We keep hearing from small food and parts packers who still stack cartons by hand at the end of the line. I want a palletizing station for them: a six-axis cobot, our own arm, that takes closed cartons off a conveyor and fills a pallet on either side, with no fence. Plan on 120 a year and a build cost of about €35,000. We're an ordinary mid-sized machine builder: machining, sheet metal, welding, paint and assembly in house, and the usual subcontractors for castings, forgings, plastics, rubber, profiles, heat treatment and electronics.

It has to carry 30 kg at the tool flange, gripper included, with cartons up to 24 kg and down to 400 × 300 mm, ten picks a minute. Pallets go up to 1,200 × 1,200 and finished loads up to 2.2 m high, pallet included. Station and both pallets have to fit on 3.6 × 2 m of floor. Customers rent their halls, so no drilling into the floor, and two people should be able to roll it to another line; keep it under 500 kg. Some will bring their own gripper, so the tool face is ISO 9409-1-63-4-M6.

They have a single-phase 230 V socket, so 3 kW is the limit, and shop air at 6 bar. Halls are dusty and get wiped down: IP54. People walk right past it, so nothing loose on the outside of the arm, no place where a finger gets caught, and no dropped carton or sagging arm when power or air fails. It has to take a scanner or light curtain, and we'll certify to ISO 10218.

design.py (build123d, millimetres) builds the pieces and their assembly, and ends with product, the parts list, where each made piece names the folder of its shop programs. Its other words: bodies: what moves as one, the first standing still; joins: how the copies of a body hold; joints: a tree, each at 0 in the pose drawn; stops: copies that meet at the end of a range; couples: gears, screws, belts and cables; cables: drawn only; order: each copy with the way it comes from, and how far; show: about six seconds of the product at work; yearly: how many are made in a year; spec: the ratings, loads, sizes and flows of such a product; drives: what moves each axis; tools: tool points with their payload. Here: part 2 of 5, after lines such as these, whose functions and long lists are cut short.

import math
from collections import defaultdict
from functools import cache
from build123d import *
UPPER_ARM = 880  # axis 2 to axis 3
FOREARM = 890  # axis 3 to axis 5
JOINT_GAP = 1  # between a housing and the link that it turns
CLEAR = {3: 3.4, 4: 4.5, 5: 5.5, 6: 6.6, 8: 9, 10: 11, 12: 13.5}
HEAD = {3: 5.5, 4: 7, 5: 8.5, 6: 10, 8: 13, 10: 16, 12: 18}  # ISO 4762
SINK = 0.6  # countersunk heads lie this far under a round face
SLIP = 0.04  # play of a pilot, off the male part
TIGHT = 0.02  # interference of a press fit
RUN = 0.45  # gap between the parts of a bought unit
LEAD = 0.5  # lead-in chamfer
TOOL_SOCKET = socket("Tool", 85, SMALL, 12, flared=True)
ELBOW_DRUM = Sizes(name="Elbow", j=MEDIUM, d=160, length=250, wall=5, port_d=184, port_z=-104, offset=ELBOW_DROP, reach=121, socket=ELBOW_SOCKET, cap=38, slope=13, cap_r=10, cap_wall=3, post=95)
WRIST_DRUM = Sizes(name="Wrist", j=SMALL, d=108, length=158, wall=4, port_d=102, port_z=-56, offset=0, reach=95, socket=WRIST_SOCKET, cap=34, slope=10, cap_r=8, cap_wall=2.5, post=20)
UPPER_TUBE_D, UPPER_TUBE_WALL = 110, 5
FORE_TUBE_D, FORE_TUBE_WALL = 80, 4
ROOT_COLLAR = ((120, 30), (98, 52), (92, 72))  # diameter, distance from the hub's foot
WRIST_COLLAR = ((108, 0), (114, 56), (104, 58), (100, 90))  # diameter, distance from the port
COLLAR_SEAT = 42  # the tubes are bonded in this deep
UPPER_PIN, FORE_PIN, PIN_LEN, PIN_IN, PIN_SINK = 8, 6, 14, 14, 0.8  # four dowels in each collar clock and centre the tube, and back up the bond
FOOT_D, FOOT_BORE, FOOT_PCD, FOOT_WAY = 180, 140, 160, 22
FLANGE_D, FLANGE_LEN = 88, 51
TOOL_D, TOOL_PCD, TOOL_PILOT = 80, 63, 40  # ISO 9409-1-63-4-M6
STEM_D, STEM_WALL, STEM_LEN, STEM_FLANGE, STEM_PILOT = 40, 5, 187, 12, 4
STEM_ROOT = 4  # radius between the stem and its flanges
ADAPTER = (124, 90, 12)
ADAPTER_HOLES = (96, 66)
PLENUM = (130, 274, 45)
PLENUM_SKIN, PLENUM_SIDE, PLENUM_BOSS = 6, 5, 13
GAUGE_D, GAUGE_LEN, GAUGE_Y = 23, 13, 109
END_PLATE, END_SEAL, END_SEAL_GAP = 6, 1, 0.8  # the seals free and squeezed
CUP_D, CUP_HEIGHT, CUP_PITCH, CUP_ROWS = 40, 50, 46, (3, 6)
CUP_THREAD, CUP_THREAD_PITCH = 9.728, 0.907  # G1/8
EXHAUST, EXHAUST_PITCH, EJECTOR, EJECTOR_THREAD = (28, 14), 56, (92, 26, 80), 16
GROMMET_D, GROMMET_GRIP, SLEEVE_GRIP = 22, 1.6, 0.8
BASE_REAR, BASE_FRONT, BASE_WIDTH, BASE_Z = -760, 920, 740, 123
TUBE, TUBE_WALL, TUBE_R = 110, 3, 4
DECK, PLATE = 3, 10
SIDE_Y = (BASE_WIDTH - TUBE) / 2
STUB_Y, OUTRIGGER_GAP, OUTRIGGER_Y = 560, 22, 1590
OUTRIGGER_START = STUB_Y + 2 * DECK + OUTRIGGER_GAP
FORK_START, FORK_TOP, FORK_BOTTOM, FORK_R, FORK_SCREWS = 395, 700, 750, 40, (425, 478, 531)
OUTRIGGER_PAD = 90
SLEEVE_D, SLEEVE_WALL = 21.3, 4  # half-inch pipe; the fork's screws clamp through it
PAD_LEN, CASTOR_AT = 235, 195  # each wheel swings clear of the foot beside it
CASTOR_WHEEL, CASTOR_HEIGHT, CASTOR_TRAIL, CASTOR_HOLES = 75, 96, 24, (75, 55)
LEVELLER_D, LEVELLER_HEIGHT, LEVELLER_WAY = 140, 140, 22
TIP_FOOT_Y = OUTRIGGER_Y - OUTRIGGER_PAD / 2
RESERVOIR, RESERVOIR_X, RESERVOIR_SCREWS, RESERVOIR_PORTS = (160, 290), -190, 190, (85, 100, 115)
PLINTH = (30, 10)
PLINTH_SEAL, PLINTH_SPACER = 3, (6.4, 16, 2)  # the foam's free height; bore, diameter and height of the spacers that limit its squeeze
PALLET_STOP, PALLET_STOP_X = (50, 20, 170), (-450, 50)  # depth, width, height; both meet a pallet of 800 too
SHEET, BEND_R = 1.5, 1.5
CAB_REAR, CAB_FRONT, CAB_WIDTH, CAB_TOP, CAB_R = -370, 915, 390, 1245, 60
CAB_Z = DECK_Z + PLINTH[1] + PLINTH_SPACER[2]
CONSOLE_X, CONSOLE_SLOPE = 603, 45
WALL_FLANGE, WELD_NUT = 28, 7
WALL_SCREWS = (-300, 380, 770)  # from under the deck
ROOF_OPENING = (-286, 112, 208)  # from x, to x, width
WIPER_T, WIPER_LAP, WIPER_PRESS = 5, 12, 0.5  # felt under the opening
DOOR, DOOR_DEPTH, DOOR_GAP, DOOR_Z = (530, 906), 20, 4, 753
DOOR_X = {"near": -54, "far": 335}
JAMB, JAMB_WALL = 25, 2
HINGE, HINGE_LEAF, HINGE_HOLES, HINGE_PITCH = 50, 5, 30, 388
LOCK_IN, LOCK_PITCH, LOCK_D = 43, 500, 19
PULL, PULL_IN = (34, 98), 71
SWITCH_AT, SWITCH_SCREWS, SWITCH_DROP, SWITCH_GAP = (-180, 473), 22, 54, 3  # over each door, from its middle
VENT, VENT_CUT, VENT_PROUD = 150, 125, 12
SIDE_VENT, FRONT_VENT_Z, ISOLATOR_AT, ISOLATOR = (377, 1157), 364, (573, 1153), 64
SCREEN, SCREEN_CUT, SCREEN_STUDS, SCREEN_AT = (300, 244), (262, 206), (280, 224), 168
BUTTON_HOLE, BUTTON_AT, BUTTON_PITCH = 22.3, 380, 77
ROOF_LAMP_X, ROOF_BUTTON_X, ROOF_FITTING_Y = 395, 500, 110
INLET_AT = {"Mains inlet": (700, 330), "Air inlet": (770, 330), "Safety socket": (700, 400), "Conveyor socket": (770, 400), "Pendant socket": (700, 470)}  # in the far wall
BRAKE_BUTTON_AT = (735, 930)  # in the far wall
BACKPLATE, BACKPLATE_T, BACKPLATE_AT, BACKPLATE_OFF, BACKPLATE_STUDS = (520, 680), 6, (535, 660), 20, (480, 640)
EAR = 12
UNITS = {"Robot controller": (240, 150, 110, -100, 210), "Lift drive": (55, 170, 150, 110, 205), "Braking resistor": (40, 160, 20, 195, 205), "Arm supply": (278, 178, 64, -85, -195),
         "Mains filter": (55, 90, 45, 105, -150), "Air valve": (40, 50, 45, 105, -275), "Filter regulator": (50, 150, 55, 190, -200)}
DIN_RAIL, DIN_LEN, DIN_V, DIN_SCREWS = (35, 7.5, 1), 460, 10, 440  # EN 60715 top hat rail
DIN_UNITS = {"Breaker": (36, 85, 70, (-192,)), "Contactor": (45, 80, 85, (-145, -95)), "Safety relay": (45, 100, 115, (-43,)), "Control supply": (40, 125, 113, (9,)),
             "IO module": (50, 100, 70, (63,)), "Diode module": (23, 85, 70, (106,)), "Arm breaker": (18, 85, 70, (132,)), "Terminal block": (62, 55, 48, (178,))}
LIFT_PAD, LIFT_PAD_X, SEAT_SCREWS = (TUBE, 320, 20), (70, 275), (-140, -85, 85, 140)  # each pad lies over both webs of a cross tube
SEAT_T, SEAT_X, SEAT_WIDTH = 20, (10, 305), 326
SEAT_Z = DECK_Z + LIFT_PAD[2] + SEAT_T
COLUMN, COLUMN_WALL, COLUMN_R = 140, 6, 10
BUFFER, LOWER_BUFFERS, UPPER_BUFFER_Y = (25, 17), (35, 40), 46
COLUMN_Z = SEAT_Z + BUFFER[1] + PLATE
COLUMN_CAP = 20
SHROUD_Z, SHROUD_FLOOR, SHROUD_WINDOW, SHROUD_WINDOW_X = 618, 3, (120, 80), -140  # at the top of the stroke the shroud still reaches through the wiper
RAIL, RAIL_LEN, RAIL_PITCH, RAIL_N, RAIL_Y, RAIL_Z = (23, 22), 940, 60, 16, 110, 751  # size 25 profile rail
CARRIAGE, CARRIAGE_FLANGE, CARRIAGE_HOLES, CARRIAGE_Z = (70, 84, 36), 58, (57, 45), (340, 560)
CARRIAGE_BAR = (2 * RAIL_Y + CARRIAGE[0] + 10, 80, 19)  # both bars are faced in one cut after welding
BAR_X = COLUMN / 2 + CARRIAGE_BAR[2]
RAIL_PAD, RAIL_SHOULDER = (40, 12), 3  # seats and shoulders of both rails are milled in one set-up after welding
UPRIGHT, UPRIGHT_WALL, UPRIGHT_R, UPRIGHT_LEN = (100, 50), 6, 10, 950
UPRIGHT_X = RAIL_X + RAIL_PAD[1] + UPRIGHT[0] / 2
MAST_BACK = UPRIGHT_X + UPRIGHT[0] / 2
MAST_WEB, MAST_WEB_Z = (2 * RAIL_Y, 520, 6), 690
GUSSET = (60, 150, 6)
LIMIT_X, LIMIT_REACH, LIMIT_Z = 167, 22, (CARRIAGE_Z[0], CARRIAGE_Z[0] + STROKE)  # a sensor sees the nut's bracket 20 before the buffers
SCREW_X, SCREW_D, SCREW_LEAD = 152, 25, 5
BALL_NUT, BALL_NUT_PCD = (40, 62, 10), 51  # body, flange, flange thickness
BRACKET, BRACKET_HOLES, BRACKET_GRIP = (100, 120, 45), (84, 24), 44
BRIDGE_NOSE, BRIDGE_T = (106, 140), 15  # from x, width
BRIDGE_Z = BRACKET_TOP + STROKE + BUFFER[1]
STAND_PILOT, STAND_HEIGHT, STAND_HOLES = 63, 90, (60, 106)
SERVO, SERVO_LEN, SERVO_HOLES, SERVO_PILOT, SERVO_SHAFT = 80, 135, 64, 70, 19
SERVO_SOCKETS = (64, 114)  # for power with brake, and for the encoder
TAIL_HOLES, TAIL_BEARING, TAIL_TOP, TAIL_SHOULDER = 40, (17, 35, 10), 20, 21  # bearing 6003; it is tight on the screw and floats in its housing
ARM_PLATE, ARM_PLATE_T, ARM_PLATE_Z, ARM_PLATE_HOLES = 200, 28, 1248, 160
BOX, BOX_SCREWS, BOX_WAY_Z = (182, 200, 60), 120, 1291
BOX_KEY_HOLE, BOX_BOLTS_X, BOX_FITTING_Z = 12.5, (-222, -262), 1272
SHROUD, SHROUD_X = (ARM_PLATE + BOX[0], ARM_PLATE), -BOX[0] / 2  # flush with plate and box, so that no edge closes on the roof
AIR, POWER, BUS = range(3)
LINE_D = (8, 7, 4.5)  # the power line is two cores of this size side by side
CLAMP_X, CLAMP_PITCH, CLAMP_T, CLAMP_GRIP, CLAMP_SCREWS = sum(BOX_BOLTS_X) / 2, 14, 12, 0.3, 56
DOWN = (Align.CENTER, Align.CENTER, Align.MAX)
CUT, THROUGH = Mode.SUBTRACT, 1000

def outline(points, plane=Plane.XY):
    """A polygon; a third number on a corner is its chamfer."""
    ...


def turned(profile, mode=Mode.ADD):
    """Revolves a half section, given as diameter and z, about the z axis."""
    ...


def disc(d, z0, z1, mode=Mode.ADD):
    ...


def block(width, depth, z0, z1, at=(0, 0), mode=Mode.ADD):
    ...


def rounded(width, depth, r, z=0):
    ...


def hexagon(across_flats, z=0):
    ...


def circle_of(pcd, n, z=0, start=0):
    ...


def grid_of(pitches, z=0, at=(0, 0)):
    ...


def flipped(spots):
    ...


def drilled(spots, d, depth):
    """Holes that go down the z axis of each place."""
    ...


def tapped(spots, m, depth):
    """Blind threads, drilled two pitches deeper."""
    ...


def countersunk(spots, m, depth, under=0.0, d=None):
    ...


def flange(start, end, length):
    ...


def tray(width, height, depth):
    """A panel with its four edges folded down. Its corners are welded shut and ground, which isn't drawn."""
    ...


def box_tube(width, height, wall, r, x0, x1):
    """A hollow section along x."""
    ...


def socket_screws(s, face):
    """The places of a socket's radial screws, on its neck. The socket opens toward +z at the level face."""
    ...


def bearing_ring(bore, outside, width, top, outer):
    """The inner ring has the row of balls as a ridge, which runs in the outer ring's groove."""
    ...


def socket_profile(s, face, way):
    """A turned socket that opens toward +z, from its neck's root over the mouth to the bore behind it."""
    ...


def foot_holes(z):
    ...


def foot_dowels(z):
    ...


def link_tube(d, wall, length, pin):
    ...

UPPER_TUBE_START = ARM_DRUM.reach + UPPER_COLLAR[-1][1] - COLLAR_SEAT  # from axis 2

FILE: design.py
FORE_TUBE_START = -ELBOW_DRUM.port_z + JOINT_GAP + ROOT_COLLAR[-1][1] - COLLAR_SEAT  # from axis 3
FORE_TUBE_END = FOREARM - WRIST_DRUM.reach - WRIST_COLLAR[-1][1] + COLLAR_SEAT


@cache
def make_upper_arm_tube():
    return link_tube(UPPER_TUBE_D, UPPER_TUBE_WALL, UPPER_ARM - 2 * UPPER_TUBE_START, UPPER_PIN)


@cache
def make_forearm_tube():
    return link_tube(FORE_TUBE_D, FORE_TUBE_WALL, FORE_TUBE_END - FORE_TUBE_START, FORE_PIN)


def tool_holes(z):
    return circle_of(TOOL_PCD, 4, z, 45)


@cache
def make_tool_flange():
    """Its face is ISO 9409-1-63-4-M6."""
    s, way = TOOL_SOCKET, 30
    with BuildPart() as flange_:
        turned([(way, 7 - FLANGE_LEN), (TOOL_PILOT, 7 - FLANGE_LEN), (TOOL_PILOT, -FLANGE_LEN, LEAD), (TOOL_D, -FLANGE_LEN, LEAD), (TOOL_D, 6 - FLANGE_LEN), (FLANGE_D, 6 - FLANGE_LEN, 1), (FLANGE_D, -s.neck),
                *socket_profile(s, 0, s.bore - 14), (s.bore - 14, 19 - FLANGE_LEN), (way, 19 - FLANGE_LEN)])
        countersunk(socket_screws(s, 0), s.m, (s.neck_d - s.bore) / 2 + 1, SINK)
        tapped(flipped(tool_holes(-FLANGE_LEN)), 6, 11)
        drilled(flipped([Pos(TOOL_PCD / 2, 0, -FLANGE_LEN)]), 6 + TIGHT, 8)
    return flange_.part


# ======== Gripper
@cache
def make_stem():
    """In one piece with its two flanges, because every swing of a carton bends it to and fro."""
    way = STEM_D - 2 * STEM_WALL
    lower = [(way, -STEM_PILOT, LEAD), (TOOL_PILOT - SLIP, -STEM_PILOT, LEAD), (TOOL_PILOT - SLIP, 0), (TOOL_D, 0, LEAD), (TOOL_D, STEM_FLANGE, 1), (STEM_D, STEM_FLANGE)]
    with BuildPart() as stem:
        turned(lower + [(d, STEM_LEN - z, *corner) for d, z, *corner in lower[::-1]])
        fillet(stem.edges().filter_by(GeomType.CIRCLE).filter_by(lambda edge: math.isclose(edge.radius, STEM_D / 2)), STEM_ROOT)
        for face in (Rot(180, 0, 0), Pos(0, 0, STEM_LEN)):
            drilled([face * spot for spot in tool_holes(0)], CLEAR[6], STEM_FLANGE)
            drilled([face * Pos(TOOL_PCD / 2, 0)], 6 - TIGHT, STEM_FLANGE)
    return stem.part


@cache
def make_gripper_adapter():
    with BuildPart() as plate:
        extrude(rounded(*ADAPTER[:2], 4), ADAPTER[2])
        Hole(TOOL_PILOT / 2, THROUGH)
        drilled(tool_holes(ADAPTER[2]), 6, ADAPTER[2])
        drilled([Pos(TOOL_PCD / 2, 0, ADAPTER[2])], 6 + TIGHT, ADAPTER[2])
        countersunk(grid_of(ADAPTER_HOLES, ADAPTER[2]), 5, ADAPTER[2])
    return plate.part


END_HOLES = (PLENUM[0] - PLENUM_BOSS, PLENUM[2] - PLENUM_BOSS)


def cup_places(z):
    return [Pos((x - (CUP_ROWS[0] - 1) / 2) * CUP_PITCH, (y - (CUP_ROWS[1] - 1) / 2) * CUP_PITCH, z) for x in range(CUP_ROWS[0]) for y in range(CUP_ROWS[1])]


def plenum_end(side):
    """The end face of the gripper's body; z points outward."""
    return Plane((0, side * PLENUM[1] / 2, 0), x_dir=(-side, 0, 0), z_dir=(0, side, 0)).location


GAUGE_AT = Pos(PLENUM[0] / 2, GAUGE_Y, 0) * Rot(0, 90, 0)


def plenum_skin():
    return [(x * PLENUM[0] / 2, y * PLENUM[2] / 2, 1) for x, y in ((-1, -1), (1, -1), (1, 1), (-1, 1))]


def plenum_room():
    """The vacuum chamber's section, with a boss in each corner for the end plates' screws."""
    x0, x1, y0, y1 = PLENUM[0] / 2 - PLENUM_BOSS, PLENUM[0] / 2 - PLENUM_SIDE, PLENUM[2] / 2 - PLENUM_BOSS, PLENUM[2] / 2 - PLENUM_SKIN
    half = [(x0, -y1, 1), (x0, -y0, 2), (x1, -y0, 1), (x1, y0, 1), (x0, y0, 2), (x0, y1, 1)]
    return half + [(-x, -y, c) for x, y, c in half]


@cache
def make_gripper_body():
    _, length, height = PLENUM
    with BuildPart() as body:
        with BuildSketch(Plane.XZ):
            add(outline(plenum_skin()))
            add(outline(plenum_room()), mode=CUT)
        extrude(amount=length / 2, both=True)
        drilled(flipped(cup_places(-height / 2)), CUP_THREAD, PLENUM_SKIN)
        drilled(grid_of(ADAPTER_HOLES, height / 2), 5, PLENUM_SKIN)
        drilled([Pos(0, 0, height / 2)], GROMMET_D, PLENUM_SKIN)
        drilled([GAUGE_AT], CUP_THREAD, PLENUM_SIDE)
        tapped([plenum_end(side) * spot for side in (-1, 1) for spot in grid_of(END_HOLES)], 5, 12)
    return body.part


def end_plate(exhaust):
    with BuildPart() as plate:
        extrude(rounded(PLENUM[0], PLENUM[2], 1.5), END_PLATE)
        countersunk(grid_of(END_HOLES, END_PLATE), 5, END_PLATE)
        if exhaust:
            with BuildSketch():
                with GridLocations(EXHAUST_PITCH, 0, 2, 1):
                    RectangleRounded(*EXHAUST, 3)
            extrude(amount=END_PLATE, mode=CUT)
            countersunk([Pos(0, 0, END_PLATE)], 5, END_PLATE)
    return plate.part


@cache
def make_gripper_end_plate():
    return end_plate(False)


@cache
def make_gripper_exhaust_plate():
    return end_plate(True)


@cache
def make_gripper_gasket():
    with BuildPart() as gasket:
        with BuildSketch():
            RectangleRounded(PLENUM[0], PLENUM[2], 1.5)
            RectangleRounded(PLENUM[0] - 2 * PLENUM_BOSS, PLENUM[2] - 2 * PLENUM_SKIN, 2, mode=CUT)
        extrude(amount=END_SEAL)
        drilled(grid_of(END_HOLES, END_SEAL), CLEAR[5], END_SEAL)
    return gasket.part


@cache
def make_ejector_gasket():
    with BuildPart() as gasket:
        with BuildSketch():
            RectangleRounded(*EJECTOR[:2], 4)
            with GridLocations(EXHAUST_PITCH, 0, 2, 1):
                RectangleRounded(*EXHAUST, 3, mode=CUT)
        extrude(amount=END_SEAL)
        drilled([Pos(0, 0, END_SEAL)], CLEAR[5], END_SEAL)
    return gasket.part


@cache
def make_ejector():
    """Hangs inside the exhaust plate and sucks from the chamber round it; its two silencers look through the plate."""
    width, height, length = EJECTOR
    with BuildPart() as ejector:
        extrude(rounded(width, height, 4), -length)
        with BuildSketch():
            with GridLocations(EXHAUST_PITCH, 0, 2, 1):
                RectangleRounded(EXHAUST[0] - 0.6, EXHAUST[1] - 0.6, 3)
        extrude(amount=END_PLATE + 2)
        drilled([Pos()], 5, EJECTOR_THREAD)
        disc(14, -length - 8, -length)  # push-in fitting for 8 mm hose
    return ejector.part


@cache
def make_gripper_grommet():
    with BuildPart() as grommet:
        turned([(0, 3), (GROMMET_D + 6, 3), (GROMMET_D + 6, 0), (GROMMET_D + GROMMET_GRIP, 0), (GROMMET_D + GROMMET_GRIP, -PLENUM_SKIN, 1), (0, -PLENUM_SKIN)])
        drilled([Pos(-3.3, 0, 3)], 8.2, 3 + PLENUM_SKIN)
        drilled([Pos(4.5, 0, 3)], 4.7, 3 + PLENUM_SKIN)
    return grommet.part


@cache
def make_vacuum_gauge():
    with BuildPart() as gauge:
        turned([(0, -PLENUM_SIDE), (CUP_THREAD, -PLENUM_SIDE), (CUP_THREAD, 4), (GAUGE_D, 4, 1), (GAUGE_D, GAUGE_LEN, 1), (GAUGE_D - 4, GAUGE_LEN), (GAUGE_D - 4, GAUGE_LEN - 1), (0, GAUGE_LEN - 1)])
        extrude(hexagon(14), 4)
    return gauge.part


CUP_FITTING = 12


@cache
def make_cup_fitting():
    with BuildPart() as fitting:
        extrude(hexagon(17), -CUP_FITTING)
        disc(CUP_THREAD, 0, PLENUM_SKIN)  # G1/8
        disc(10, -CUP_FITTING - 5, -CUP_FITTING)
        Hole(2.5, THROUGH)
    return fitting.part


@cache
def make_cup():
    top, lip = -CUP_FITTING, -CUP_HEIGHT
    with BuildPart() as cup:
        turned([(10, top), (22, top), (22, top - 4), (CUP_D, top - 11), (CUP_D, top - 15), (24, top - 21), (CUP_D - 2, top - 26), (24, top - 31), (CUP_D, lip), (CUP_D - 4, lip),
                (19, top - 31), (32, top - 26), (19, top - 21), (36, top - 13), (18, top - 5), (10, top - 5)])
    return cup.part


# ======== Base
def base_tube(x0, x1):
    box_tube(TUBE, TUBE, TUBE_WALL, TUBE_R, x0, x1)


@cache
def make_side_tube():
    length = BASE_FRONT - DECK - BASE_REAR - TUBE
    with BuildPart() as tube:
        base_tube(0, length)
        drilled(flipped([Pos(length + DECK - TUBE / 2, 0, -TUBE / 2)]), LEVELLER_WAY, TUBE_WALL)  # for the levelling foot's stud
    return tube.part


@cache
def make_rear_tube():
    with BuildPart() as tube:
        base_tube(-STUB_Y, STUB_Y)
        drilled(flipped([Pos(side * SIDE_Y, 0, -TUBE / 2) for side in (-1, 1)]), LEVELLER_WAY, TUBE_WALL)
        drilled([Pos(side * y, 0, TUBE / 2) for side in (-1, 1) for y in FORK_SCREWS], SLEEVE_D + 0.2, TUBE)
    return tube.part


@cache
def make_crush_sleeve():
    with BuildPart() as sleeve:
        disc(SLEEVE_D, 0, TUBE)
        Hole(SLEEVE_D / 2 - SLEEVE_WALL, THROUGH)
    return sleeve.part


@cache
def make_cross_tube():
    with BuildPart() as tube:
        base_tube(TUBE / 2 - SIDE_Y, SIDE_Y - TUBE / 2)
    return tube.part


@cache
def make_outrigger():
    with BuildPart() as tube:
        base_tube(0, OUTRIGGER_Y - DECK - OUTRIGGER_START)
        drilled(flipped([Pos(TIP_FOOT_Y - OUTRIGGER_START, 0, -TUBE / 2)]), LEVELLER_WAY, TUBE_WALL)
    return tube.part


@cache
def make_tube_cap():
    with BuildPart() as cap:
        extrude(rounded(TUBE, TUBE, TUBE_R), DECK)
    return cap.part


@cache
def make_base_front():
    with BuildPart() as plate:
        extrude(rounded(BASE_WIDTH, TUBE, 2), DECK)
    return plate.part


def wall_screws(z, sides=(-1, 1)):
    return [Pos(x, side * (CAB_WIDTH - PLINTH[0]) / 2, z) for side in sides for x in WALL_SCREWS]


@cache
def make_deck():
    with BuildPart() as deck:
        with BuildSketch():
            with Locations(((BASE_REAR + BASE_FRONT) / 2, 0)):
                RectangleRounded(BASE_FRONT - BASE_REAR, BASE_WIDTH, 2)
        extrude(amount=DECK)
        drilled(wall_screws(DECK), CLEAR[6], DECK)
    return deck.part


@cache
def make_corner_pad():
    with BuildPart() as pad:
        with BuildSketch():
            RectangleRounded(PAD_LEN, TUBE, 3, align=(Align.MIN, Align.CENTER))
        extrude(amount=PLATE)
        drilled([Pos(TUBE / 2, 0, PLATE)], 20, PLATE)
        drilled(grid_of(CASTOR_HOLES[::-1], PLATE, (CASTOR_AT, 0)), 8, PLATE)
    return pad.part


@cache
def make_outrigger_pad():
    with BuildPart() as pad:
        extrude(rounded(OUTRIGGER_PAD, TUBE, 3), PLATE)
        drilled([Pos(0, 0, PLATE)], 20, PLATE)
    return pad.part


def fork_plate(end):
    with BuildSketch() as plan:
        add(outline([(FORK_START, -TUBE / 2, 3), (end, -TUBE / 2), (end, TUBE / 2), (FORK_START, TUBE / 2, 3)]))
        fillet(plan.vertices().group_by(Axis.X)[-1], FORK_R)
    extrude(plan.sketch, PLATE)


@cache
def make_upper_fork_plate():
    with BuildPart() as plate:
        fork_plate(FORK_TOP)
        countersunk([Pos(y, 0, PLATE) for y in FORK_SCREWS], 10, PLATE)
    return plate.part


@cache
def make_lower_fork_plate():
    with BuildPart() as plate:
        fork_plate(FORK_BOTTOM)
        drilled([Pos(y, 0, PLATE) for y in FORK_SCREWS], 10, PLATE)
    return plate.part


@cache
def make_plinth_bar():
    with BuildPart() as bar:
        block(CAB_FRONT - CAB_R - CAB_REAR, PLINTH[0], 0, PLINTH[1], at=((CAB_FRONT - CAB_R + CAB_REAR) / 2, 0))
        drilled([Pos(x, 0, PLINTH[1]) for x in WALL_SCREWS], CLEAR[8], PLINTH[1])
    return bar.part


@cache
def make_plinth_end():
    with BuildPart() as bar:
        block(CAB_WIDTH - 2 * PLINTH[0], PLINTH[0], 0, PLINTH[1])
    return bar.part


def bow_section(wall):
    """The plan of the cabinet's front, from x = 0, where its round corners begin."""
    with BuildSketch() as sketch:
        RectangleRounded(4 * CAB_R, CAB_WIDTH, CAB_R, align=(Align.MAX, Align.CENTER))
        with Locations((-wall, 0)):
            RectangleRounded(4 * CAB_R - 2 * wall, CAB_WIDTH - 2 * wall, CAB_R - wall, align=(Align.MAX, Align.CENTER), mode=CUT)
        Rectangle(CAB_R, CAB_WIDTH, align=(Align.MAX, Align.CENTER), mode=Mode.INTERSECT)
    return Pos(CAB_R, 0) * sketch.sketch


@cache
def make_plinth_bow():
    with BuildPart() as bow:
        extrude(bow_section(PLINTH[0]), PLINTH[1])
    return bow.part


@cache
def make_plinth_gasket():
    """Lies on the whole plinth, with a hole round each spacer."""
    length, middle = CAB_FRONT - CAB_R - CAB_REAR, (CAB_FRONT - CAB_R + CAB_REAR) / 2
    with BuildPart() as gasket:
        block(length, CAB_WIDTH, 0, PLINTH_SEAL, at=(middle, 0))
        block(length, CAB_WIDTH - 2 * PLINTH[0], 0, PLINTH_SEAL, at=(middle + PLINTH[0], 0), mode=CUT)
        extrude(Pos(CAB_FRONT - CAB_R, 0) * bow_section(PLINTH[0]), PLINTH_SEAL)
        drilled(wall_screws(PLINTH_SEAL), PLINTH_SPACER[1] + 1, PLINTH_SEAL)
    return gasket.part


@cache
def make_pallet_stop():
    """Flat bar, upright on the base's side; z points outward, and its top is at y = 0."""
    depth, width, height = PALLET_STOP
    with BuildPart() as bar:
        extrude(outline([(-height, 0), (-height, depth, 10), (0, depth, 10), (0, 0)], Plane.YZ), width / 2, both=True)
    return bar.part


@cache
def make_castor_fork():
    axle = CASTOR_WHEEL / 2 - CASTOR_HEIGHT
    with BuildPart() as fork:
        extrude(rounded(CASTOR_HOLES[0] + 20, CASTOR_HOLES[1] + 20, 8), -3)
        drilled(grid_of(CASTOR_HOLES), CLEAR[8], 3)
        disc(50, -17, -3)
        for y in (-15, 18):
            extrude(outline([(-18, -14), (18, -14), (CASTOR_TRAIL + 11, axle - 9, 5), (CASTOR_TRAIL - 11, axle - 9, 5)], Plane.XZ.offset(-y)), 3)
        with Locations(Pos(CASTOR_TRAIL, 0, axle) * Rot(90, 0, 0)):
            Cylinder(5, 44)
    return fork.part


@cache
def make_castor_wheel():
    with BuildPart() as wheel:
        turned([(10.1, -14.5), (24, -14.5), (24, -11), (54, -11), (54, -14), (CASTOR_WHEEL, -14, 4), (CASTOR_WHEEL, 14, 4), (54, 14), (54, 11), (24, 11), (24, 14.5), (10.1, 14.5)])
    return wheel.part


@cache
def make_leveller_plate():
    with BuildPart() as plate:
        turned([(0, 0), (LEVELLER_D, 0), (LEVELLER_D, 6), (LEVELLER_D - 20, 12), (40, 24), (16, 24), (16, 10), (0, 10)])
    return plate.part


@cache
def make_leveller_stud():
    with BuildPart() as stud:
        turned([(0, 10), (16, 10), (16, 42), (20, 42), (20, LEVELLER_HEIGHT, 2), (0, LEVELLER_HEIGHT)])
        extrude(hexagon(30, 42), 15)
    return stud.part


def reservoir_screws(z):
    return [Pos(side * RESERVOIR_SCREWS / 2, 0, z) for side in (-1, 1)]


RESERVOIR_AXIS, RESERVOIR_BLOCK = RESERVOIR[0] / 2 + 2, RESERVOIR[0] / 2 + 20


@cache
def make_reservoir():
    """Lies on its saddle; the block on its side holds the ports, the non-return valve and the pressure switch."""
    with BuildPart() as vessel:
        with Locations(Pos(0, 0, RESERVOIR_AXIS) * Rot(90, 0, 0)):
            Cylinder(RESERVOIR[0] / 2, RESERVOIR[1])
        fillet(vessel.edges().filter_by(GeomType.CIRCLE), 40)
        block(RESERVOIR_SCREWS + 24, 120, 0, 3)
        block(80, 120, 0, 16)
        block(50, 50, RESERVOIR_AXIS - 15, RESERVOIR_AXIS + 15, at=(RESERVOIR_BLOCK - 25, RESERVOIR_PORTS[1]))
        drilled(reservoir_screws(3), CLEAR[6], 3)
    return vessel.part


# ======== Cabinet
SIDES = {"near": 1, "far": -1}  # a wall's x runs with or against the product's
HINGE_X = (DOOR[0] + DOOR_GAP) / 2
CONSOLE = math.tan(math.radians(CONSOLE_SLOPE))


def console_z(x):
    return CAB_TOP - (x - CONSOLE_X) * CONSOLE


def console_plane():
    """On the sloping face, at its upper edge; x runs across the cabinet and y uphill."""
    a = math.radians(CONSOLE_SLOPE)
    return Plane((CONSOLE_X, 0, CAB_TOP), x_dir=(0, 1, 0), z_dir=(math.sin(a), 0, math.cos(a)))


def hinge_holes(leaf, z=0):
    """On the door (leaf -1) or the wall (1), from the middle of the door."""
    return [Pos(HINGE_X + leaf * HINGE_HOLES / 2, k * HINGE_PITCH + y * HINGE_HOLES / 2, z) for k in (-1, 0, 1) for y in (-1, 1)]


def side_wall(side):
    """Drawn as seen from outside, with y the height above the floor."""
    s, front, bend = SIDES[side], CAB_FRONT - CAB_R, BEND_R + SHEET
    door = Pos(s * DOOR_X[side], DOOR_Z)
    with BuildPart() as wall:
        extrude(outline([(s * x, z) for x, z in ((CAB_REAR, CAB_Z + bend), (front, CAB_Z + bend), (front, console_z(front)), (CONSOLE_X, CAB_TOP), (CAB_REAR, CAB_TOP))]), -SHEET)
        flange(*sorted([(s * CAB_REAR, CAB_Z), (s * front, CAB_Z)]), WALL_FLANGE)
        drilled([Pos(s * x, CAB_Z, -PLINTH[0] / 2) * Rot(90, 0, 0) for x in WALL_SCREWS], CLEAR[6], SHEET)
        with BuildSketch():
            with Locations(door):
                Rectangle(DOOR[0] + 2 * DOOR_GAP, DOOR[1] + 2 * DOOR_GAP)
            if side == "near":
                with Locations(SIDE_VENT):
                    Rectangle(VENT_CUT, VENT_CUT)
            with Locations(*[(s * x, z) for x, z in ([ISOLATOR_AT] if side == "near" else [*INLET_AT.values(), BRAKE_BUTTON_AT])]):
                Circle(BUTTON_HOLE / 2)
        extrude(amount=-SHEET, mode=CUT)
        drilled([door * spot for spot in hinge_holes(1)], CLEAR[5], SHEET)
    return wall.part


@cache
def make_near_wall():
    return side_wall("near")


@cache
def make_far_wall():
    return side_wall("far")


@cache
def make_rear_wall():
    x, low, high = CAB_WIDTH / 2 - SHEET, CAB_Z, CAB_TOP - SHEET
    half = [(x - WALL_FLANGE + SHEET, low), (x - WALL_FLANGE + SHEET, low + SHEET), (x, low + SHEET, BEND_R), (x, high)]
    with BuildPart() as wall:
        extrude(outline(half + [(-p[0], *p[1:]) for p in half[::-1]]), SHEET)
    return wall.part


@cache
def make_cabinet_front():
    start, inner, flat = CAB_FRONT - CAB_R, CAB_R - SHEET, CAB_WIDTH / 2 - CAB_R
    with BuildPart() as front:
        extrude(bow_section(SHEET), console_z(start) + 1 - CAB_Z)
        block(CAB_R, 2 * flat, console_z(start + inner) - CAB_Z, CAB_TOP, at=(CAB_R, 0), mode=CUT)
        for side in (-1, 1):  # round the corners the upper edge follows the console, square to the sheet
            ribs = []
            for degrees in range(0, 101, 10):
                a = math.radians(degrees)
                edge = console_z(start + inner * math.cos(a)) - CAB_Z
                spoke = Plane((0, side * flat, 0), x_dir=(math.cos(a), side * math.sin(a), 0), z_dir=(side * math.sin(a), -math.cos(a), 0))
                ribs.append(outline([(inner - 4, edge), (CAB_R + 4, edge), (CAB_R + 4, edge + 90), (inner - 4, edge + 90)], spoke))
            loft(ribs, mode=CUT)
        block(CAB_R, VENT_CUT, FRONT_VENT_Z - CAB_Z - VENT_CUT / 2, FRONT_VENT_Z - CAB_Z + VENT_CUT / 2, at=(CAB_R, 0), mode=CUT)
    return front.part


def button_places():
    return [Pos((k - 1.5) * BUTTON_PITCH, -BUTTON_AT) for k in range(4)]


@cache
def make_roof():
    """Roof and console in one, let in between the walls."""
    a, inner, half = math.radians(CONSOLE_SLOPE), CAB_R - SHEET, CAB_WIDTH / 2 - SHEET
    down, corner = (CAB_FRONT - SHEET - CONSOLE_X) / math.cos(a), inner / math.cos(a)
    console = console_plane()
    with BuildPart() as roof:
        with BuildSketch(Plane.XZ):
            knee = SHEET * math.tan(a / 2)
            end = (CAB_FRONT - SHEET, console_z(CAB_FRONT - SHEET))
            add(outline([(CAB_REAR, CAB_TOP), (CONSOLE_X, CAB_TOP), end, (end[0] - SHEET * math.sin(a), end[1] - SHEET * math.cos(a)), (CONSOLE_X - knee, CAB_TOP - SHEET), (CAB_REAR, CAB_TOP - SHEET)]))
        extrude(amount=half, both=True)
        creases = roof.edges().filter_by(Axis.Y).filter_by(lambda e: abs(e.center().X - CONSOLE_X) < SHEET).sort_by(Axis.Z)
        fillet(creases[1], BEND_R + SHEET)
        fillet(creases[0], BEND_R)
        with BuildSketch(console):
            for side in (-1, 1):
                with Locations((side * half, -down)):
                    Rectangle(2 * inner, 2 * corner)
                with Locations((side * (half - inner), corner - down)):
                    Ellipse(inner, corner, mode=CUT)
            with Locations((0, -SCREEN_AT)):
                Rectangle(*SCREEN_CUT)
        extrude(amount=-SHEET, mode=CUT)
        drilled([console.location * spot for spot in grid_of(SCREEN_STUDS, 0, (0, -SCREEN_AT))], CLEAR[4], SHEET)
        drilled([console.location * spot for spot in button_places()], BUTTON_HOLE, SHEET)
        drilled([Pos(x, side * ROOF_FITTING_Y, CAB_TOP) for x in (ROOF_LAMP_X, ROOF_BUTTON_X) for side in (-1, 1)], BUTTON_HOLE, SHEET)
        block(ROOF_OPENING[1] - ROOF_OPENING[0], ROOF_OPENING[2], CAB_TOP - SHEET, CAB_TOP, at=(sum(ROOF_OPENING[:2]) / 2, 0), mode=CUT)
    return roof.part


@cache
def make_roof_wiper():
    """Closes the gap between the roof's opening and the lift's shroud."""
    start, end, width = ROOF_OPENING
    with BuildPart() as wiper:
        with BuildSketch():
            with Locations(((start + end) / 2, 0)):
                RectangleRounded(end - start + 2 * WIPER_LAP, width + 2 * WIPER_LAP, 5)
            with Locations((SHROUD_X, 0)):
                RectangleRounded(SHROUD[0] - 2 * WIPER_PRESS, SHROUD[1] - 2 * WIPER_PRESS, BEND_R + SHEET - WIPER_PRESS, mode=CUT)
        extrude(amount=-WIPER_T)
    return wiper.part


def lock_places():
    return [Pos(LOCK_IN - DOOR[0] / 2, y * LOCK_PITCH / 2) for y in (-1, 1)]


@cache
def make_door():
    with BuildPart() as door:
        tray(*DOOR, DOOR_DEPTH)
        drilled(hinge_holes(-1), CLEAR[5], SHEET)
        drilled(lock_places(), LOCK_D + 0.3, SHEET)
        block(PULL[0] - 6, PULL[1] - 6, -SHEET, 0, at=(PULL_IN - DOOR[0] / 2, 0), mode=CUT)
    return door.part


def jamb(inside):
    """A mitred angle behind the door's opening, along x; one leg lines the opening, the other carries the gasket."""
    with BuildPart() as angle:
        extrude(outline([(0, 0), (JAMB, 0), (JAMB, JAMB_WALL), (JAMB_WALL, JAMB_WALL), (JAMB_WALL, JAMB), (0, JAMB)], Plane.YZ), inside, both=True)
        for side in (-1, 1):
            split(bisect_by=Plane((side * (inside / 2 + JAMB_WALL), 0, 0), z_dir=(side, 1, 0)), keep=Keep.BOTTOM)
    return angle.part


@cache
def make_door_jamb():
    return jamb(DOOR[1] + 2 * DOOR_GAP)


@cache
def make_door_sill():
    return jamb(DOOR[0] + 2 * DOOR_GAP)

DOOR_SEAL, DOOR_SEAL_WIDTH = 6, 14  # soft sponge, into which the door's edge sinks 1.5


@cache
def make_door_gasket():
    with BuildPart() as gasket:
        with BuildSketch():
            Rectangle(DOOR[0] + 2 * DOOR_GAP - 1, DOOR[1] + 2 * DOOR_GAP - 1)
            Rectangle(DOOR[0] + 2 * DOOR_GAP - 2 * DOOR_SEAL_WIDTH, DOOR[1] + 2 * DOOR_GAP - 2 * DOOR_SEAL_WIDTH, mode=CUT)
        extrude(amount=DOOR_SEAL)
    return gasket.part


def hinge_leaf(side):
    """The wall's leaf (side 1) has the two outer knuckles and the pin; the pin lies along y."""
    r, middle = HINGE_LEAF - 0.5, HINGE / 3
    pin = Pos(0, 0, HINGE_LEAF) * Rot(90, 0, 0)
    with BuildPart() as leaf:
        extrude(outline([(side * 0.5, -HINGE / 2), (side * HINGE / 2, -HINGE / 2, 4), (side * HINGE / 2, HINGE / 2, 4), (side * 0.5, HINGE / 2)]), HINGE_LEAF)
        with Locations(pin):
            disc(2 * r + 0.6, -HINGE / 2, HINGE / 2, CUT)
            for z0, z1 in ((-HINGE / 2, -middle / 2 - 0.1), (middle / 2 + 0.1, HINGE / 2)) if side > 0 else ((-middle / 2, middle / 2),):
                disc(2 * r, z0, z1)
                block(r + 1, r, z0, z1, at=(side * (r + 2) / 2, -r / 2))
            disc(4 if side > 0 else 4.1, -HINGE / 2, HINGE / 2, Mode.ADD if side > 0 else CUT)
        countersunk([Pos(side * HINGE_HOLES / 2, y * HINGE_HOLES / 2, HINGE_LEAF) for y in (-1, 1)], 5, HINGE_LEAF)
    return leaf.part


@cache
def make_hinge_wall_leaf():
    return hinge_leaf(1)


@cache
def make_hinge_door_leaf():
    return hinge_leaf(-1)


LOCK_LEN, LOCK_CAM, CAM_WASHER = SHEET + JAMB, 4, (4.3, 12, 1)  # ISO 7093


@cache
def make_lock_body():
    with BuildPart() as body:
        turned([(13.1, 5), (30, 5, 2.5), (30, 0), (LOCK_D, 0), (LOCK_D, 0.5 - LOCK_LEN), (13.1, 0.5 - LOCK_LEN)])
    return body.part


@cache
def make_lock_plug():
    with BuildPart() as plug:
        disc(13, -LOCK_LEN, 5)
        block(7, 7, 0.2 - LOCK_LEN - LOCK_CAM, -LOCK_LEN)
        block(2, 8, -10, 5, mode=CUT)
        drilled(flipped([Pos(0, 0, -LOCK_LEN - LOCK_CAM)]), 4, 10)
    return plug.part


@cache
def make_lock_cam():
    """The ramp round its tongue draws the door in."""
    width, reach, ramp, slope = 18, 26, 2.2, 20
    with BuildPart() as cam:
        with BuildSketch(Plane.XY.offset(-LOCK_LEN - ramp)) as tongue:
            SlotCenterPoint((-reach / 2, 0), (0, 0), width)
        extrude(amount=ramp - LOCK_CAM)
        extrude(tongue.sketch, ramp, taper=90 - slope)
        disc(width - 4, -LOCK_LEN - ramp, -LOCK_LEN)
        block(7.05, 7.05, -LOCK_LEN - LOCK_CAM, -LOCK_LEN, mode=CUT)
    return cam.part


@cache
def make_lock_nut():
    with BuildPart() as nut:
        extrude(hexagon(24, -SHEET), -4)
        Hole(LOCK_D / 2, THROUGH)
    return nut.part


def switch_screws(z):
    return [Pos(side * SWITCH_SCREWS / 2, 0, z) for side in (-1, 1)]


SWITCH_TAB = BACKPLATE_OFF + 6


@cache
def make_door_switch():
    """Stands on two bosses, and reaches round the sill to sense the door's skin; z runs inward from the sheet."""
    low, high = JAMB + 1.5, JAMB + 7
    with BuildPart() as switch:
        extrude(outline([(8, BACKPLATE_OFF), (8, SWITCH_TAB), (-7, SWITCH_TAB), (-7, high), (-SWITCH_DROP - 8, high, 2), (-SWITCH_DROP - 8, SWITCH_GAP, 1), (8 - SWITCH_DROP, SWITCH_GAP, 1),
                         (8 - SWITCH_DROP, low), (-11, low), (-11, BACKPLATE_OFF)], Plane.YZ), SWITCH_SCREWS / 2 + 7, both=True)
        drilled(switch_screws(SWITCH_TAB), CLEAR[6], SWITCH_TAB - BACKPLATE_OFF)
    return switch.part


def barbs(across, length):
    """Two ramps that spring out behind the sheet."""
    for side in (-1, 1):
        extrude(outline([(side * (across / 2 - 0.2), -SHEET), (side * (across / 2 + 0.5), -SHEET), (side * (across / 2 - 0.2), -SHEET - 4)], Plane.XZ), length / 2, both=True)


@cache
def make_door_pull():
    with BuildPart() as pull:
        extrude(rounded(*PULL, 2), 1.5)
        block(PULL[0] - 6.4, PULL[1] - 6.4, -16, 0)
        extrude(rounded(PULL[0] - 9.4, PULL[1] - 9.4, 1, 1.5), -16, mode=CUT)
        barbs(PULL[0] - 6, 20)
    return pull.part


@cache
def make_vent_grille():
    louvres, way = 13, VENT_CUT - 4
    with BuildPart() as grille:
        extrude(rounded(VENT, VENT, 5), VENT_PROUD)
        chamfer(grille.faces().sort_by(Axis.Z)[-1].edges(), 2)
        block(VENT_CUT - 0.4, VENT_CUT - 0.4, -14, 0)
        block(way, way, -14, 2, mode=CUT)
        block(VENT - 12, way, 2, VENT_PROUD, mode=CUT)
        for k in range(1, louvres):
            y = way * (k / louvres - 0.5)
            extrude(outline([(y + 2, 3), (y + 4.5, 3), (y - 1.5, VENT_PROUD), (y - 4, VENT_PROUD)], Plane.YZ), VENT / 2 - 6, both=True)
        barbs(VENT_CUT, 30)
    return grille.part


@cache
def make_filter_mat():
    with BuildPart() as mat:
        block(VENT_CUT - 4, VENT_CUT - 4, -8, 2)
    return mat.part


@cache
def make_fan_frame():
    with BuildPart() as frame:
        block(VENT_CUT - 1, VENT_CUT - 1, -52, -14)
        disc(116, -52, -14, CUT)
        for ring in (102, 84, 66):  # finger guard
            disc(ring, -52, -49)
            disc(ring - 5, -52, -49, CUT)
        for angle in (45, 135):
            with Locations(Rot(0, 0, angle)):
                block(120, 6, -52, -49)
        disc(44, -52, -46)
    return frame.part


@cache
def make_fan_impeller():
    with BuildPart() as impeller:
        disc(46, -46 + RUN, -17)
        with Locations((0, 0, -31)):
            with PolarLocations(38, 5):
                Box(34, 34, 1.5, rotation=(35, 0, 0))
    return impeller.part


@cache
def make_screen():
    with BuildPart() as screen:
        extrude(rounded(*SCREEN, 4), 6)
        block(SCREEN[0] - 44, SCREEN[1] - 52, 4, 6, mode=CUT)
        block(SCREEN_CUT[0] - 2, SCREEN_CUT[1] - 2, -40, 0)
        with Locations(*grid_of(SCREEN_STUDS)):
            Cylinder(2, 10, align=DOWN)
    return screen.part


@cache
def make_screen_glass():
    with BuildPart() as glass:
        block(SCREEN[0] - 47, SCREEN[1] - 55, 4, 5.5)
    return glass.part


BARREL, BARREL_LEN = 22, 16  # panel fittings of IEC 60947-5-1


def bezel(d, high, lens):
    with BuildPart() as ring:
        turned([(0, high - 2), (lens, high - 2), (lens, high), (d, high, 1), (d, 0), (BARREL, 0), (BARREL, -BARREL_LEN), (0, -BARREL_LEN)])
    return ring.part


@cache
def make_button_bezel():
    return bezel(29, 3, 22)


@cache
def make_button_lens():
    with BuildPart() as lens:
        turned([(0, 1), (22, 1), (22, 4.5, 1), (0, 4.5)])
    return lens.part


@cache
def make_roof_lamp():
    return bezel(40, 4, 28)


@cache
def make_stop_collar():
    return bezel(30, 14, 18)


@cache
def make_stop_mushroom():
    with BuildPart() as head:
        turned([(0, 12), (18, 12), (18, 19), (40, 21), (40, 29), (28, 34), (0, 35)])
    return head.part


@cache
def make_isolator_handle():
    with BuildPart() as handle:
        extrude(rounded(ISOLATOR, ISOLATOR, 4), 10)
        disc(56, 10, 18)
        extrude(rounded(72, 16, 5, 18), 16)
        disc(BARREL, -BARREL_LEN, 0)
    return handle.part


def panel_back(size, depth):
    """Screws onto a fitting's barrel and clamps the sheet."""
    with BuildPart() as back:
        extrude(hexagon(27, -SHEET), -BARREL_LEN)
        extrude(rounded(size, size, 5, -SHEET - BARREL_LEN), -depth)
        drilled([Pos(0, 0, -SHEET)], BARREL, BARREL_LEN)
    return back.part


@cache
def make_contact_block():
    return panel_back(30, 28)


@cache
def make_isolator_switch():
    return panel_back(48, 50)


@cache
def make_bulkhead():
    with BuildPart() as fitting:
        turned([(0, 4), (16, 4), (16, 8), (28, 8, 1), (28, 0), (BARREL, 0), (BARREL, -BARREL_LEN), (0, -BARREL_LEN)])
    return fitting.part


@cache
def make_bulkhead_nut():
    with BuildPart() as nut:
        extrude(hexagon(27, -SHEET), -5)
        Hole(BARREL / 2, THROUGH)
    return nut.part


# ======== Backplate and controls
def unit_screws(name, z=0):
    _, height, _, u, v = UNITS[name]
    return [Pos(u, v + side * (height + EAR) / 2, z) for side in (-1, 1)]


def din_screws(z=0):
    return [Pos(side * DIN_SCREWS / 2, DIN_V, z) for side in (-1, 1)]


EARTH_AT = (60, 105)


@cache
def make_backplate():
    with BuildPart() as plate:
        extrude(rounded(*BACKPLATE, 5), -BACKPLATE_T)
        drilled(grid_of(BACKPLATE_STUDS), CLEAR[6], BACKPLATE_T)
        drilled([spot for name in UNITS for spot in unit_screws(name)] + din_screws() + [Pos(*EARTH_AT)], 4, BACKPLATE_T)
    return plate.part


@cache
def make_weld_nut():
    with BuildPart() as nut:
        turned([(6, 0), (20, 0), (20, 1.5), (9, 1.5), (9, WELD_NUT), (6, WELD_NUT)])
    return nut.part


@cache
def make_weld_boss():
    with BuildPart() as boss:
        disc(20, 0, 2)
        disc(14, 2, BACKPLATE_OFF)
        drilled([Pos(0, 0, BACKPLATE_OFF)], 6, 14)
    return boss.part


@cache
def make_unit(name):
    """A bought unit with two fixing ears and cooling slots."""
    width, height, depth = UNITS[name][:3]
    with BuildPart() as unit:
        block(width, height, 0, depth)
        block(min(width, 60), height + 2 * EAR, 0, 2)
        drilled([Pos(0, side * (height + EAR) / 2, 2) for side in (-1, 1)], CLEAR[4], 2)
        with Locations((0, height / 4, depth)):
            with GridLocations(0, height / 14, 1, 4):
                Box(width - 14, height / 40, 4, mode=CUT)
    return unit.part


@cache
def make_din_rail():
    width, high, t = DIN_RAIL
    half = [(width / 2, high), (12.5, high), (12.5, t)]
    under = [(13.5, 0), (13.5, high - t), (width / 2, high - t)]
    with BuildPart() as rail:
        extrude(outline(half + [(-y, z) for y, z in half[::-1]] + [(-y, z) for y, z in under[::-1]] + under, Plane.YZ), DIN_LEN / 2, both=True)
        drilled([Pos(side * DIN_SCREWS / 2, 0, t) for side in (-1, 1)], CLEAR[4], t)
    return rail.part


@cache
def make_din_unit(name):
    """Hooks behind the lips of the rail."""
    width, height, depth = DIN_UNITS[name][:3]
    lip, high, t = DIN_RAIL[0] / 2, DIN_RAIL[1], DIN_RAIL[2]
    half = [(lip, high), (lip, high - t), (lip - 0.8, high - t), (lip + 0.5, 3), (height / 2, 3), (height / 2, depth - 15), (height / 4, depth - 15), (height / 4, depth)]
    with BuildPart() as unit:
        extrude(outline(half + [(-y, z) for y, z in half[::-1]], Plane.YZ), width / 2, both=True)
    return unit.part


# ======== Lift
@cache
def make_lift_pad():
    with BuildPart() as pad:
        block(LIFT_PAD[0], LIFT_PAD[1], 0, LIFT_PAD[2])
        drilled([Pos(0, y, LIFT_PAD[2]) for y in SEAT_SCREWS], 12, LIFT_PAD[2])
    return pad.part


def seat_holes(z):
    return [Pos(x, y, z) for x in LIFT_PAD_X for y in SEAT_SCREWS]


def lower_buffers(z):
    return [Pos(LOWER_BUFFERS[0], side * LOWER_BUFFERS[1], z) for side in (-1, 1)]


def upper_buffers(z):
    return [Pos(SCREW_X, side * UPPER_BUFFER_Y, z) for side in (-1, 1)]


@cache
def make_lift_seat():
    with BuildPart() as seat:
        with BuildSketch():
            with Locations((sum(SEAT_X) / 2, 0)):
                RectangleRounded(SEAT_X[1] - SEAT_X[0], SEAT_WIDTH, 5)
        extrude(amount=-SEAT_T)
        drilled(seat_holes(0), CLEAR[12], SEAT_T)
        drilled(grid_of((TAIL_HOLES, TAIL_HOLES), 0, (SCREW_X, 0)), 5, SEAT_T)
        drilled(lower_buffers(0), 6, SEAT_T)
    return seat.part


def rail_holes():
    """From the middle of the rail."""
    return [(k - (RAIL_N - 1) / 2) * RAIL_PITCH for k in range(RAIL_N)]


@cache
def make_upright():
    """Along x, with the rail's side toward -y."""
    with BuildPart() as tube:
        box_tube(*UPRIGHT, UPRIGHT_WALL, UPRIGHT_R, 0, UPRIGHT_LEN)
        drilled([Pos(RAIL_Z + z - SEAT_Z, -UPRIGHT[0] / 2, 0) * Rot(90, 0, 0) for z in rail_holes()], 8.5, UPRIGHT_WALL)  # room for the tap behind the rail's pad
        drilled([Pos(z - SEAT_Z, LIMIT_X - UPRIGHT_X, UPRIGHT[1] / 2) for z in LIMIT_Z], 12, UPRIGHT[1])  # M12 x 1, for the limit sensors
    return tube.part


@cache
def make_rail_pad():
    """Along x, with the rail's seat at z = 0 and its shoulder toward +y."""
    half, edge = RAIL_PAD[0] / 2, RAIL[0] / 2
    with BuildPart() as pad:
        extrude(outline([(-half, -RAIL_PAD[1]), (half, -RAIL_PAD[1]), (half, RAIL_SHOULDER), (edge, RAIL_SHOULDER), (edge, 0), (-half, 0)], Plane.YZ), RAIL_LEN / 2, both=True)
        drilled([Pos(z, 0, 0) for z in rail_holes()], 6, RAIL_PAD[1])
    return pad.part


@cache
def make_mast_web():
    with BuildPart() as web:
        extrude(rounded(*MAST_WEB[:2], 5), MAST_WEB[2])
    return web.part


@cache
def make_gusset():
    with BuildPart() as gusset:
        extrude(outline([(0, 0, 8), (GUSSET[0], 0), (GUSSET[0], 15), (15, GUSSET[1]), (0, GUSSET[1])]), GUSSET[2])
    return gusset.part


@cache
def make_bridge():
    """Lies between the uprights. The motor stand is set true to the rails in the play of its bore before it is screwed tight."""
    nose, between, front = BRIDGE_NOSE[1] / 2, RAIL_Y - UPRIGHT[1] / 2, UPRIGHT_X - UPRIGHT[0] / 2
    half = [(BRIDGE_NOSE[0], nose, 5), (front - between + nose, nose), (front, between), (MAST_BACK, between, 5)]
    with BuildPart() as bridge:
        extrude(outline(half + [(p[0], -p[1], *p[2:]) for p in half[::-1]]), BRIDGE_T)
        drilled([Pos(SCREW_X, 0, BRIDGE_T)], STAND_PILOT + 1.5, BRIDGE_T)
        drilled(grid_of(STAND_HOLES, BRIDGE_T, (SCREW_X, 0)), 8, BRIDGE_T)
        drilled(upper_buffers(BRIDGE_T), 6, BRIDGE_T)
    return bridge.part


@cache
def make_column():
    with BuildPart() as column:
        with BuildSketch():
            RectangleRounded(COLUMN, COLUMN, COLUMN_R)
            RectangleRounded(COLUMN - 2 * COLUMN_WALL, COLUMN - 2 * COLUMN_WALL, COLUMN_R - COLUMN_WALL, mode=CUT)
        extrude(amount=ARM_PLATE_Z - COLUMN_CAP - COLUMN_Z)
    return column.part


@cache
def make_column_cap():
    with BuildPart() as cap:
        extrude(rounded(SHROUD[1] - 2 * SHEET, SHROUD[1] - 2 * SHEET, 5), -COLUMN_CAP)
        Hole(50, THROUGH)
        drilled(grid_of((ARM_PLATE_HOLES, ARM_PLATE_HOLES)), 12, COLUMN_CAP)
    return cap.part


@cache
def make_column_foot():
    """Lands on the two lower buffers."""
    with BuildPart() as foot:
        extrude(rounded(COLUMN - 4, COLUMN - 4, COLUMN_R - 2), -PLATE)
    return foot.part


def carriage_screws(z):
    return [spot for side in (-1, 1) for spot in grid_of(CARRIAGE_HOLES, z, (side * RAIL_Y, 0))]


@cache
def make_carriage_bar():
    """Its milled face, at z = 0, takes two carriages and the nut's bracket."""
    with BuildPart() as bar:
        block(*CARRIAGE_BAR[:2], -CARRIAGE_BAR[2], 0)
        drilled(carriage_screws(0), CLEAR[8], CARRIAGE_BAR[2])
        tapped(grid_of(BRACKET_HOLES), 8, 13)
    return bar.part


SHROUD_HEIGHT = ARM_PLATE_Z - 0.5 - SHROUD_Z  # silicone fills the slit that this leaves under arm plate and cable box


@cache
def make_shroud_half():
    """Two of these make a smooth sleeve round the column and its cables, which fills the roof's opening at every height."""
    x, bend = SHROUD[0] / 2, BEND_R + SHEET
    with BuildPart() as half:
        block(2 * (x - bend), SHROUD_HEIGHT, -SHEET, 0, at=(0, SHROUD_HEIGHT / 2))
        for start, end in (((x, 0), (x, SHROUD_HEIGHT)), ((-x, SHROUD_HEIGHT), (-x, 0))):
            flange(start, end, SHROUD[1] / 2)
    return half.part


@cache
def make_shroud_floor():
    with BuildPart() as floor:
        with BuildSketch():
            with Locations((SHROUD_X, 0)):
                RectangleRounded(SHROUD[0] - 2 * SHEET, SHROUD[1] - 2 * SHEET, 5)
            RectangleRounded(COLUMN + 0.2, COLUMN + 0.2, COLUMN_R, mode=CUT)
            with Locations((SHROUD_WINDOW_X, 0)):
                RectangleRounded(*SHROUD_WINDOW, 10, mode=CUT)
        extrude(amount=SHROUD_FLOOR)
    return floor.part


def bracket_screws(x):
    """In the bracket's frame, at the distance x from its back."""
    return [Plane((BAR_X - SCREW_X + x, 0, -BRACKET[2] / 2), x_dir=(0, 1, 0), z_dir=(1, 0, 0)).location * spot for spot in grid_of(BRACKET_HOLES)]


@cache
def make_nut_bracket():
    """About the ball screw's axis, with its top at z = 0."""
    length, width, high = BRACKET
    with BuildPart() as bracket:
        block(length, width, -high, 0, at=(BAR_X - SCREW_X + length / 2, 0))
        Hole(BALL_NUT[0] / 2, THROUGH)
        tapped(circle_of(BALL_NUT_PCD, 4, 0, 45), 6, 12)
        drilled(bracket_screws(length), CLEAR[8], length)
        drilled(bracket_screws(length), HEAD[8] + 1, length - BRACKET_GRIP)
    return bracket.part


def rail_section(grow):
    w, h = RAIL[0] / 2 + grow, RAIL[1] + grow
    half = [(w, -grow), (w, 9), (w - 3, 12), (w - 3, 14), (w, 17), (w, h)]
    return outline(half + [(-x, y) for x, y in half[::-1]], Plane.XZ)


@cache
def make_rail():
    with BuildPart() as rail:
        extrude(rail_section(0), RAIL_LEN / 2, both=True)
        spots = [Pos(0, z, RAIL[1]) for z in rail_holes()]
        drilled(spots, 7, RAIL[1])
        drilled(spots, 11, 8)
    return rail.part


@cache
def make_carriage():
    width, length, high = CARRIAGE
    with BuildPart() as carriage:
        block(46, length, 5.5, high - 1)
        block(width, CARRIAGE_FLANGE, high - 10, high)
        extrude(rail_section(0.05), length, both=True, mode=CUT)
        drilled(grid_of(CARRIAGE_HOLES, high), 8, 10)
    return carriage.part


STAND_Z = BRIDGE_Z + BRIDGE_T


@cache
def make_ball_screw():
    low, seat, top, journal = SEAT_Z + 6, SEAT_Z + TAIL_TOP, STAND_Z - 6, TAIL_BEARING[0] + TIGHT / 2
    with BuildPart() as screw:
        turned([(0, low), (journal, low, 1), (journal, seat), (TAIL_SHOULDER, seat), (TAIL_SHOULDER, low + 18), (SCREW_D, low + 18), (SCREW_D, top), (20, top),
                (20, STAND_Z + 32), (15, STAND_Z + 32), (15, STAND_Z + 56, 1), (0, STAND_Z + 56)])
    return screw.part


@cache
def make_ball_nut():
    with BuildPart() as nut:
        disc(BALL_NUT[0] - SLIP, -41, 0)
        disc(BALL_NUT[1], 0, BALL_NUT[2])
        Hole(SCREW_D / 2 + 0.05, THROUGH)
        drilled(circle_of(BALL_NUT_PCD, 4, BALL_NUT[2], 45), CLEAR[6], BALL_NUT[2])
    return nut.part


@cache
def make_motor_stand():
    """Holds the screw's pair of angular contact bearings, and the servo above them."""
    with BuildPart() as stand:
        disc(STAND_PILOT, -8, 0)
        extrude(rounded(90, 130, 6), 12)
        extrude(rounded(SERVO, SERVO, 5, 12), STAND_HEIGHT - 12)
        turned([(0, -8), (32, -8), (32, -4), (36.1, -4), (36.1, 22), (56, 22), (56, STAND_HEIGHT - 4), (SERVO_PILOT, STAND_HEIGHT - 4), (SERVO_PILOT, STAND_HEIGHT), (0, STAND_HEIGHT)], CUT)
        block(SERVO, 40, 30, STAND_HEIGHT - 10, at=(SERVO / 2, 0), mode=CUT)  # window to the coupling
        drilled(grid_of(STAND_HOLES, 12), CLEAR[8], 12)
        drilled(grid_of((SERVO_HOLES, SERVO_HOLES), STAND_HEIGHT), 5, 14)
    return stand.part


@cache
def make_stand_bearing():
    with BuildPart() as rings:
        disc(36, -3.95, 22)
        disc(28, -6, -3.95)
        Hole(10, THROUGH)
    return rings.part


@cache
def make_screw_lock_nut():
    with BuildPart() as nut:
        extrude(hexagon(30, 22), 9)
        Hole(10, THROUGH)
    return nut.part


@cache
def make_coupling():
    with BuildPart() as coupling:
        turned([(15, 36), (45, 36, 1), (45, 52), (38, 52), (38, 62), (45, 62), (45, 80, 1), (SERVO_SHAFT, 80), (SERVO_SHAFT, 57), (15, 57)])
    return coupling.part


@cache
def make_servo_case():
    with BuildPart() as case:
        disc(SERVO_PILOT - SLIP, -3, 0)
        extrude(rounded(SERVO, SERVO, 5), 8)
        extrude(outline([(x * SERVO / 2, y * SERVO / 2, 24) for x, y in ((-1, -1), (1, -1), (1, 1), (-1, 1))], Plane.XY.offset(8)), SERVO_LEN - 8)
        for z in SERVO_SOCKETS:
            block(14, 22, z - 9, z + 9, at=(SERVO / 2 + 7, 0))
        drilled(grid_of((SERVO_HOLES, SERVO_HOLES), 8), CLEAR[5], 8)
        disc(SERVO_SHAFT + 0.1, -3, 100, CUT)
    return case.part


@cache
def make_servo_shaft():
    with BuildPart() as shaft:
        disc(SERVO_SHAFT, -32, 100 - RUN)
    return shaft.part


@cache
def make_tail_housing():
    bore = TAIL_BEARING[1] + SLIP
    with BuildPart() as housing:
        extrude(rounded(TAIL_HOLES + 14, TAIL_HOLES + 14, 4), 8)
        disc(44, 8, 22)
        turned([(0, 0), (20, 0), (20, 8), (bore, 8), (bore, 21), (bore + 2, 22), (0, 22)], CUT)
        drilled(grid_of((TAIL_HOLES, TAIL_HOLES), 8), CLEAR[5], 8)
    return housing.part


@cache
def make_tail_bearing(outer):
    return bearing_ring(*TAIL_BEARING, TAIL_TOP, outer)


@cache
def make_buffer():
    with BuildPart() as buffer:
        turned([(0, -10), (6, -10), (6, 0), (BUFFER[0], 0), (*BUFFER, 1), (0, BUFFER[1])])
    return buffer.part


@cache
def make_limit_sensor():
    with BuildPart() as sensor:
        disc(12, -UPRIGHT[1] - 2, LIMIT_REACH)
    return sensor.part


def box_screws(x):
    return [Pos(x, side * BOX_SCREWS / 2, ARM_PLATE_T / 2) * Rot(0, -90, 0) for side in (-1, 1)]


@cache
def make_arm_plate():
    with BuildPart() as plate:
        extrude(rounded(ARM_PLATE, ARM_PLATE, 3), ARM_PLATE_T)
        corners = grid_of((ARM_PLATE_HOLES, ARM_PLATE_HOLES), ARM_PLATE_T)
        drilled(corners, CLEAR[12], ARM_PLATE_T)
        drilled(corners, HEAD[12] + 2, 13)
        drilled(flipped(foot_holes(0)), CLEAR[10], ARM_PLATE_T)
        drilled(flipped(foot_holes(0)), HEAD[10] + 2, 12)
        drilled(foot_dowels(ARM_PLATE_T), 8 - TIGHT, ARM_PLATE_T)
        tapped(box_screws(-ARM_PLATE / 2), 6, 12)
    return plate.part


BOX_X = -ARM_PLATE / 2 - BOX[0] / 2


@cache
def make_cable_box():
    """Open below, where the cables come up; its top is at z = 0."""
    length, width, high = BOX
    top = ARM_PLATE_Z + high
    with BuildPart() as box:
        tray(length, width, high)
        for x, d in ((-length / 2, BOX_KEY_HOLE), (length / 2 - SHEET, CLEAR[6])):  # for the driver, and for its screws into the arm plate
            drilled([Pos(0, 0, -high) * spot for spot in box_screws(x)], d, SHEET)
        drilled([Pos(length / 2, 0, BOX_WAY_Z - top) * Rot(0, 90, 0)], FOOT_WAY, SHEET)
        drilled([Pos(x - BOX_X, -width / 2, BOX_FITTING_Z - top) * Rot(90, 0, 0) for x in BOX_BOLTS_X], CLEAR[5], SHEET)
    return box.part


@cache
def make_cable_sleeve():
    """Lines the cables' way from the box into the foot."""
    way, outside, length = FOOT_WAY - 3, FOOT_WAY + SLEEVE_GRIP, SHEET + (ARM_PLATE - FOOT_BORE) / 2
    with BuildPart() as sleeve:
        turned([(way, 2), (FOOT_WAY + 6, 2), (FOOT_WAY + 6, 0), (outside, 0), (outside, -length, 1), (way, -length)])
    return sleeve.part


@cache
def make_key_hole_plug():
    """Closes a hole for the driver in the cable box."""
    head, outside = BOX_KEY_HOLE + 5, BOX_KEY_HOLE + SLEEVE_GRIP
    with BuildPart() as plug:
        turned([(0, 1), (head, 1, 0.8), (head, 0), (outside, 0), (outside, -5, LEAD), (0, -5)])
    return plug.part


def clamp_grooves(row):
    """A groove for each line, a little narrower than the line; row is the middle of the parting, with x along the row."""
    for k, d in enumerate(LINE_D):
        with BuildSketch(Plane(row * Pos((k - 1) * CLAMP_PITCH, 0) * Rot(90, 0, 0))) as groove:
            if k == POWER:
                SlotCenterToCenter(d, d - CLAMP_GRIP)
            else:
                Circle((d - CLAMP_GRIP) / 2)
        extrude(groove.sketch, CLAMP_T / 2, both=True, mode=CUT)


def clamp_screws(z):
    return [Pos(side * CLAMP_SCREWS / 2, 0, z) for side in (-1, 1)]


CLAMP_ROW = Pos(0, 0, -BOX[1] / 2) * Rot(0, 90, 0)
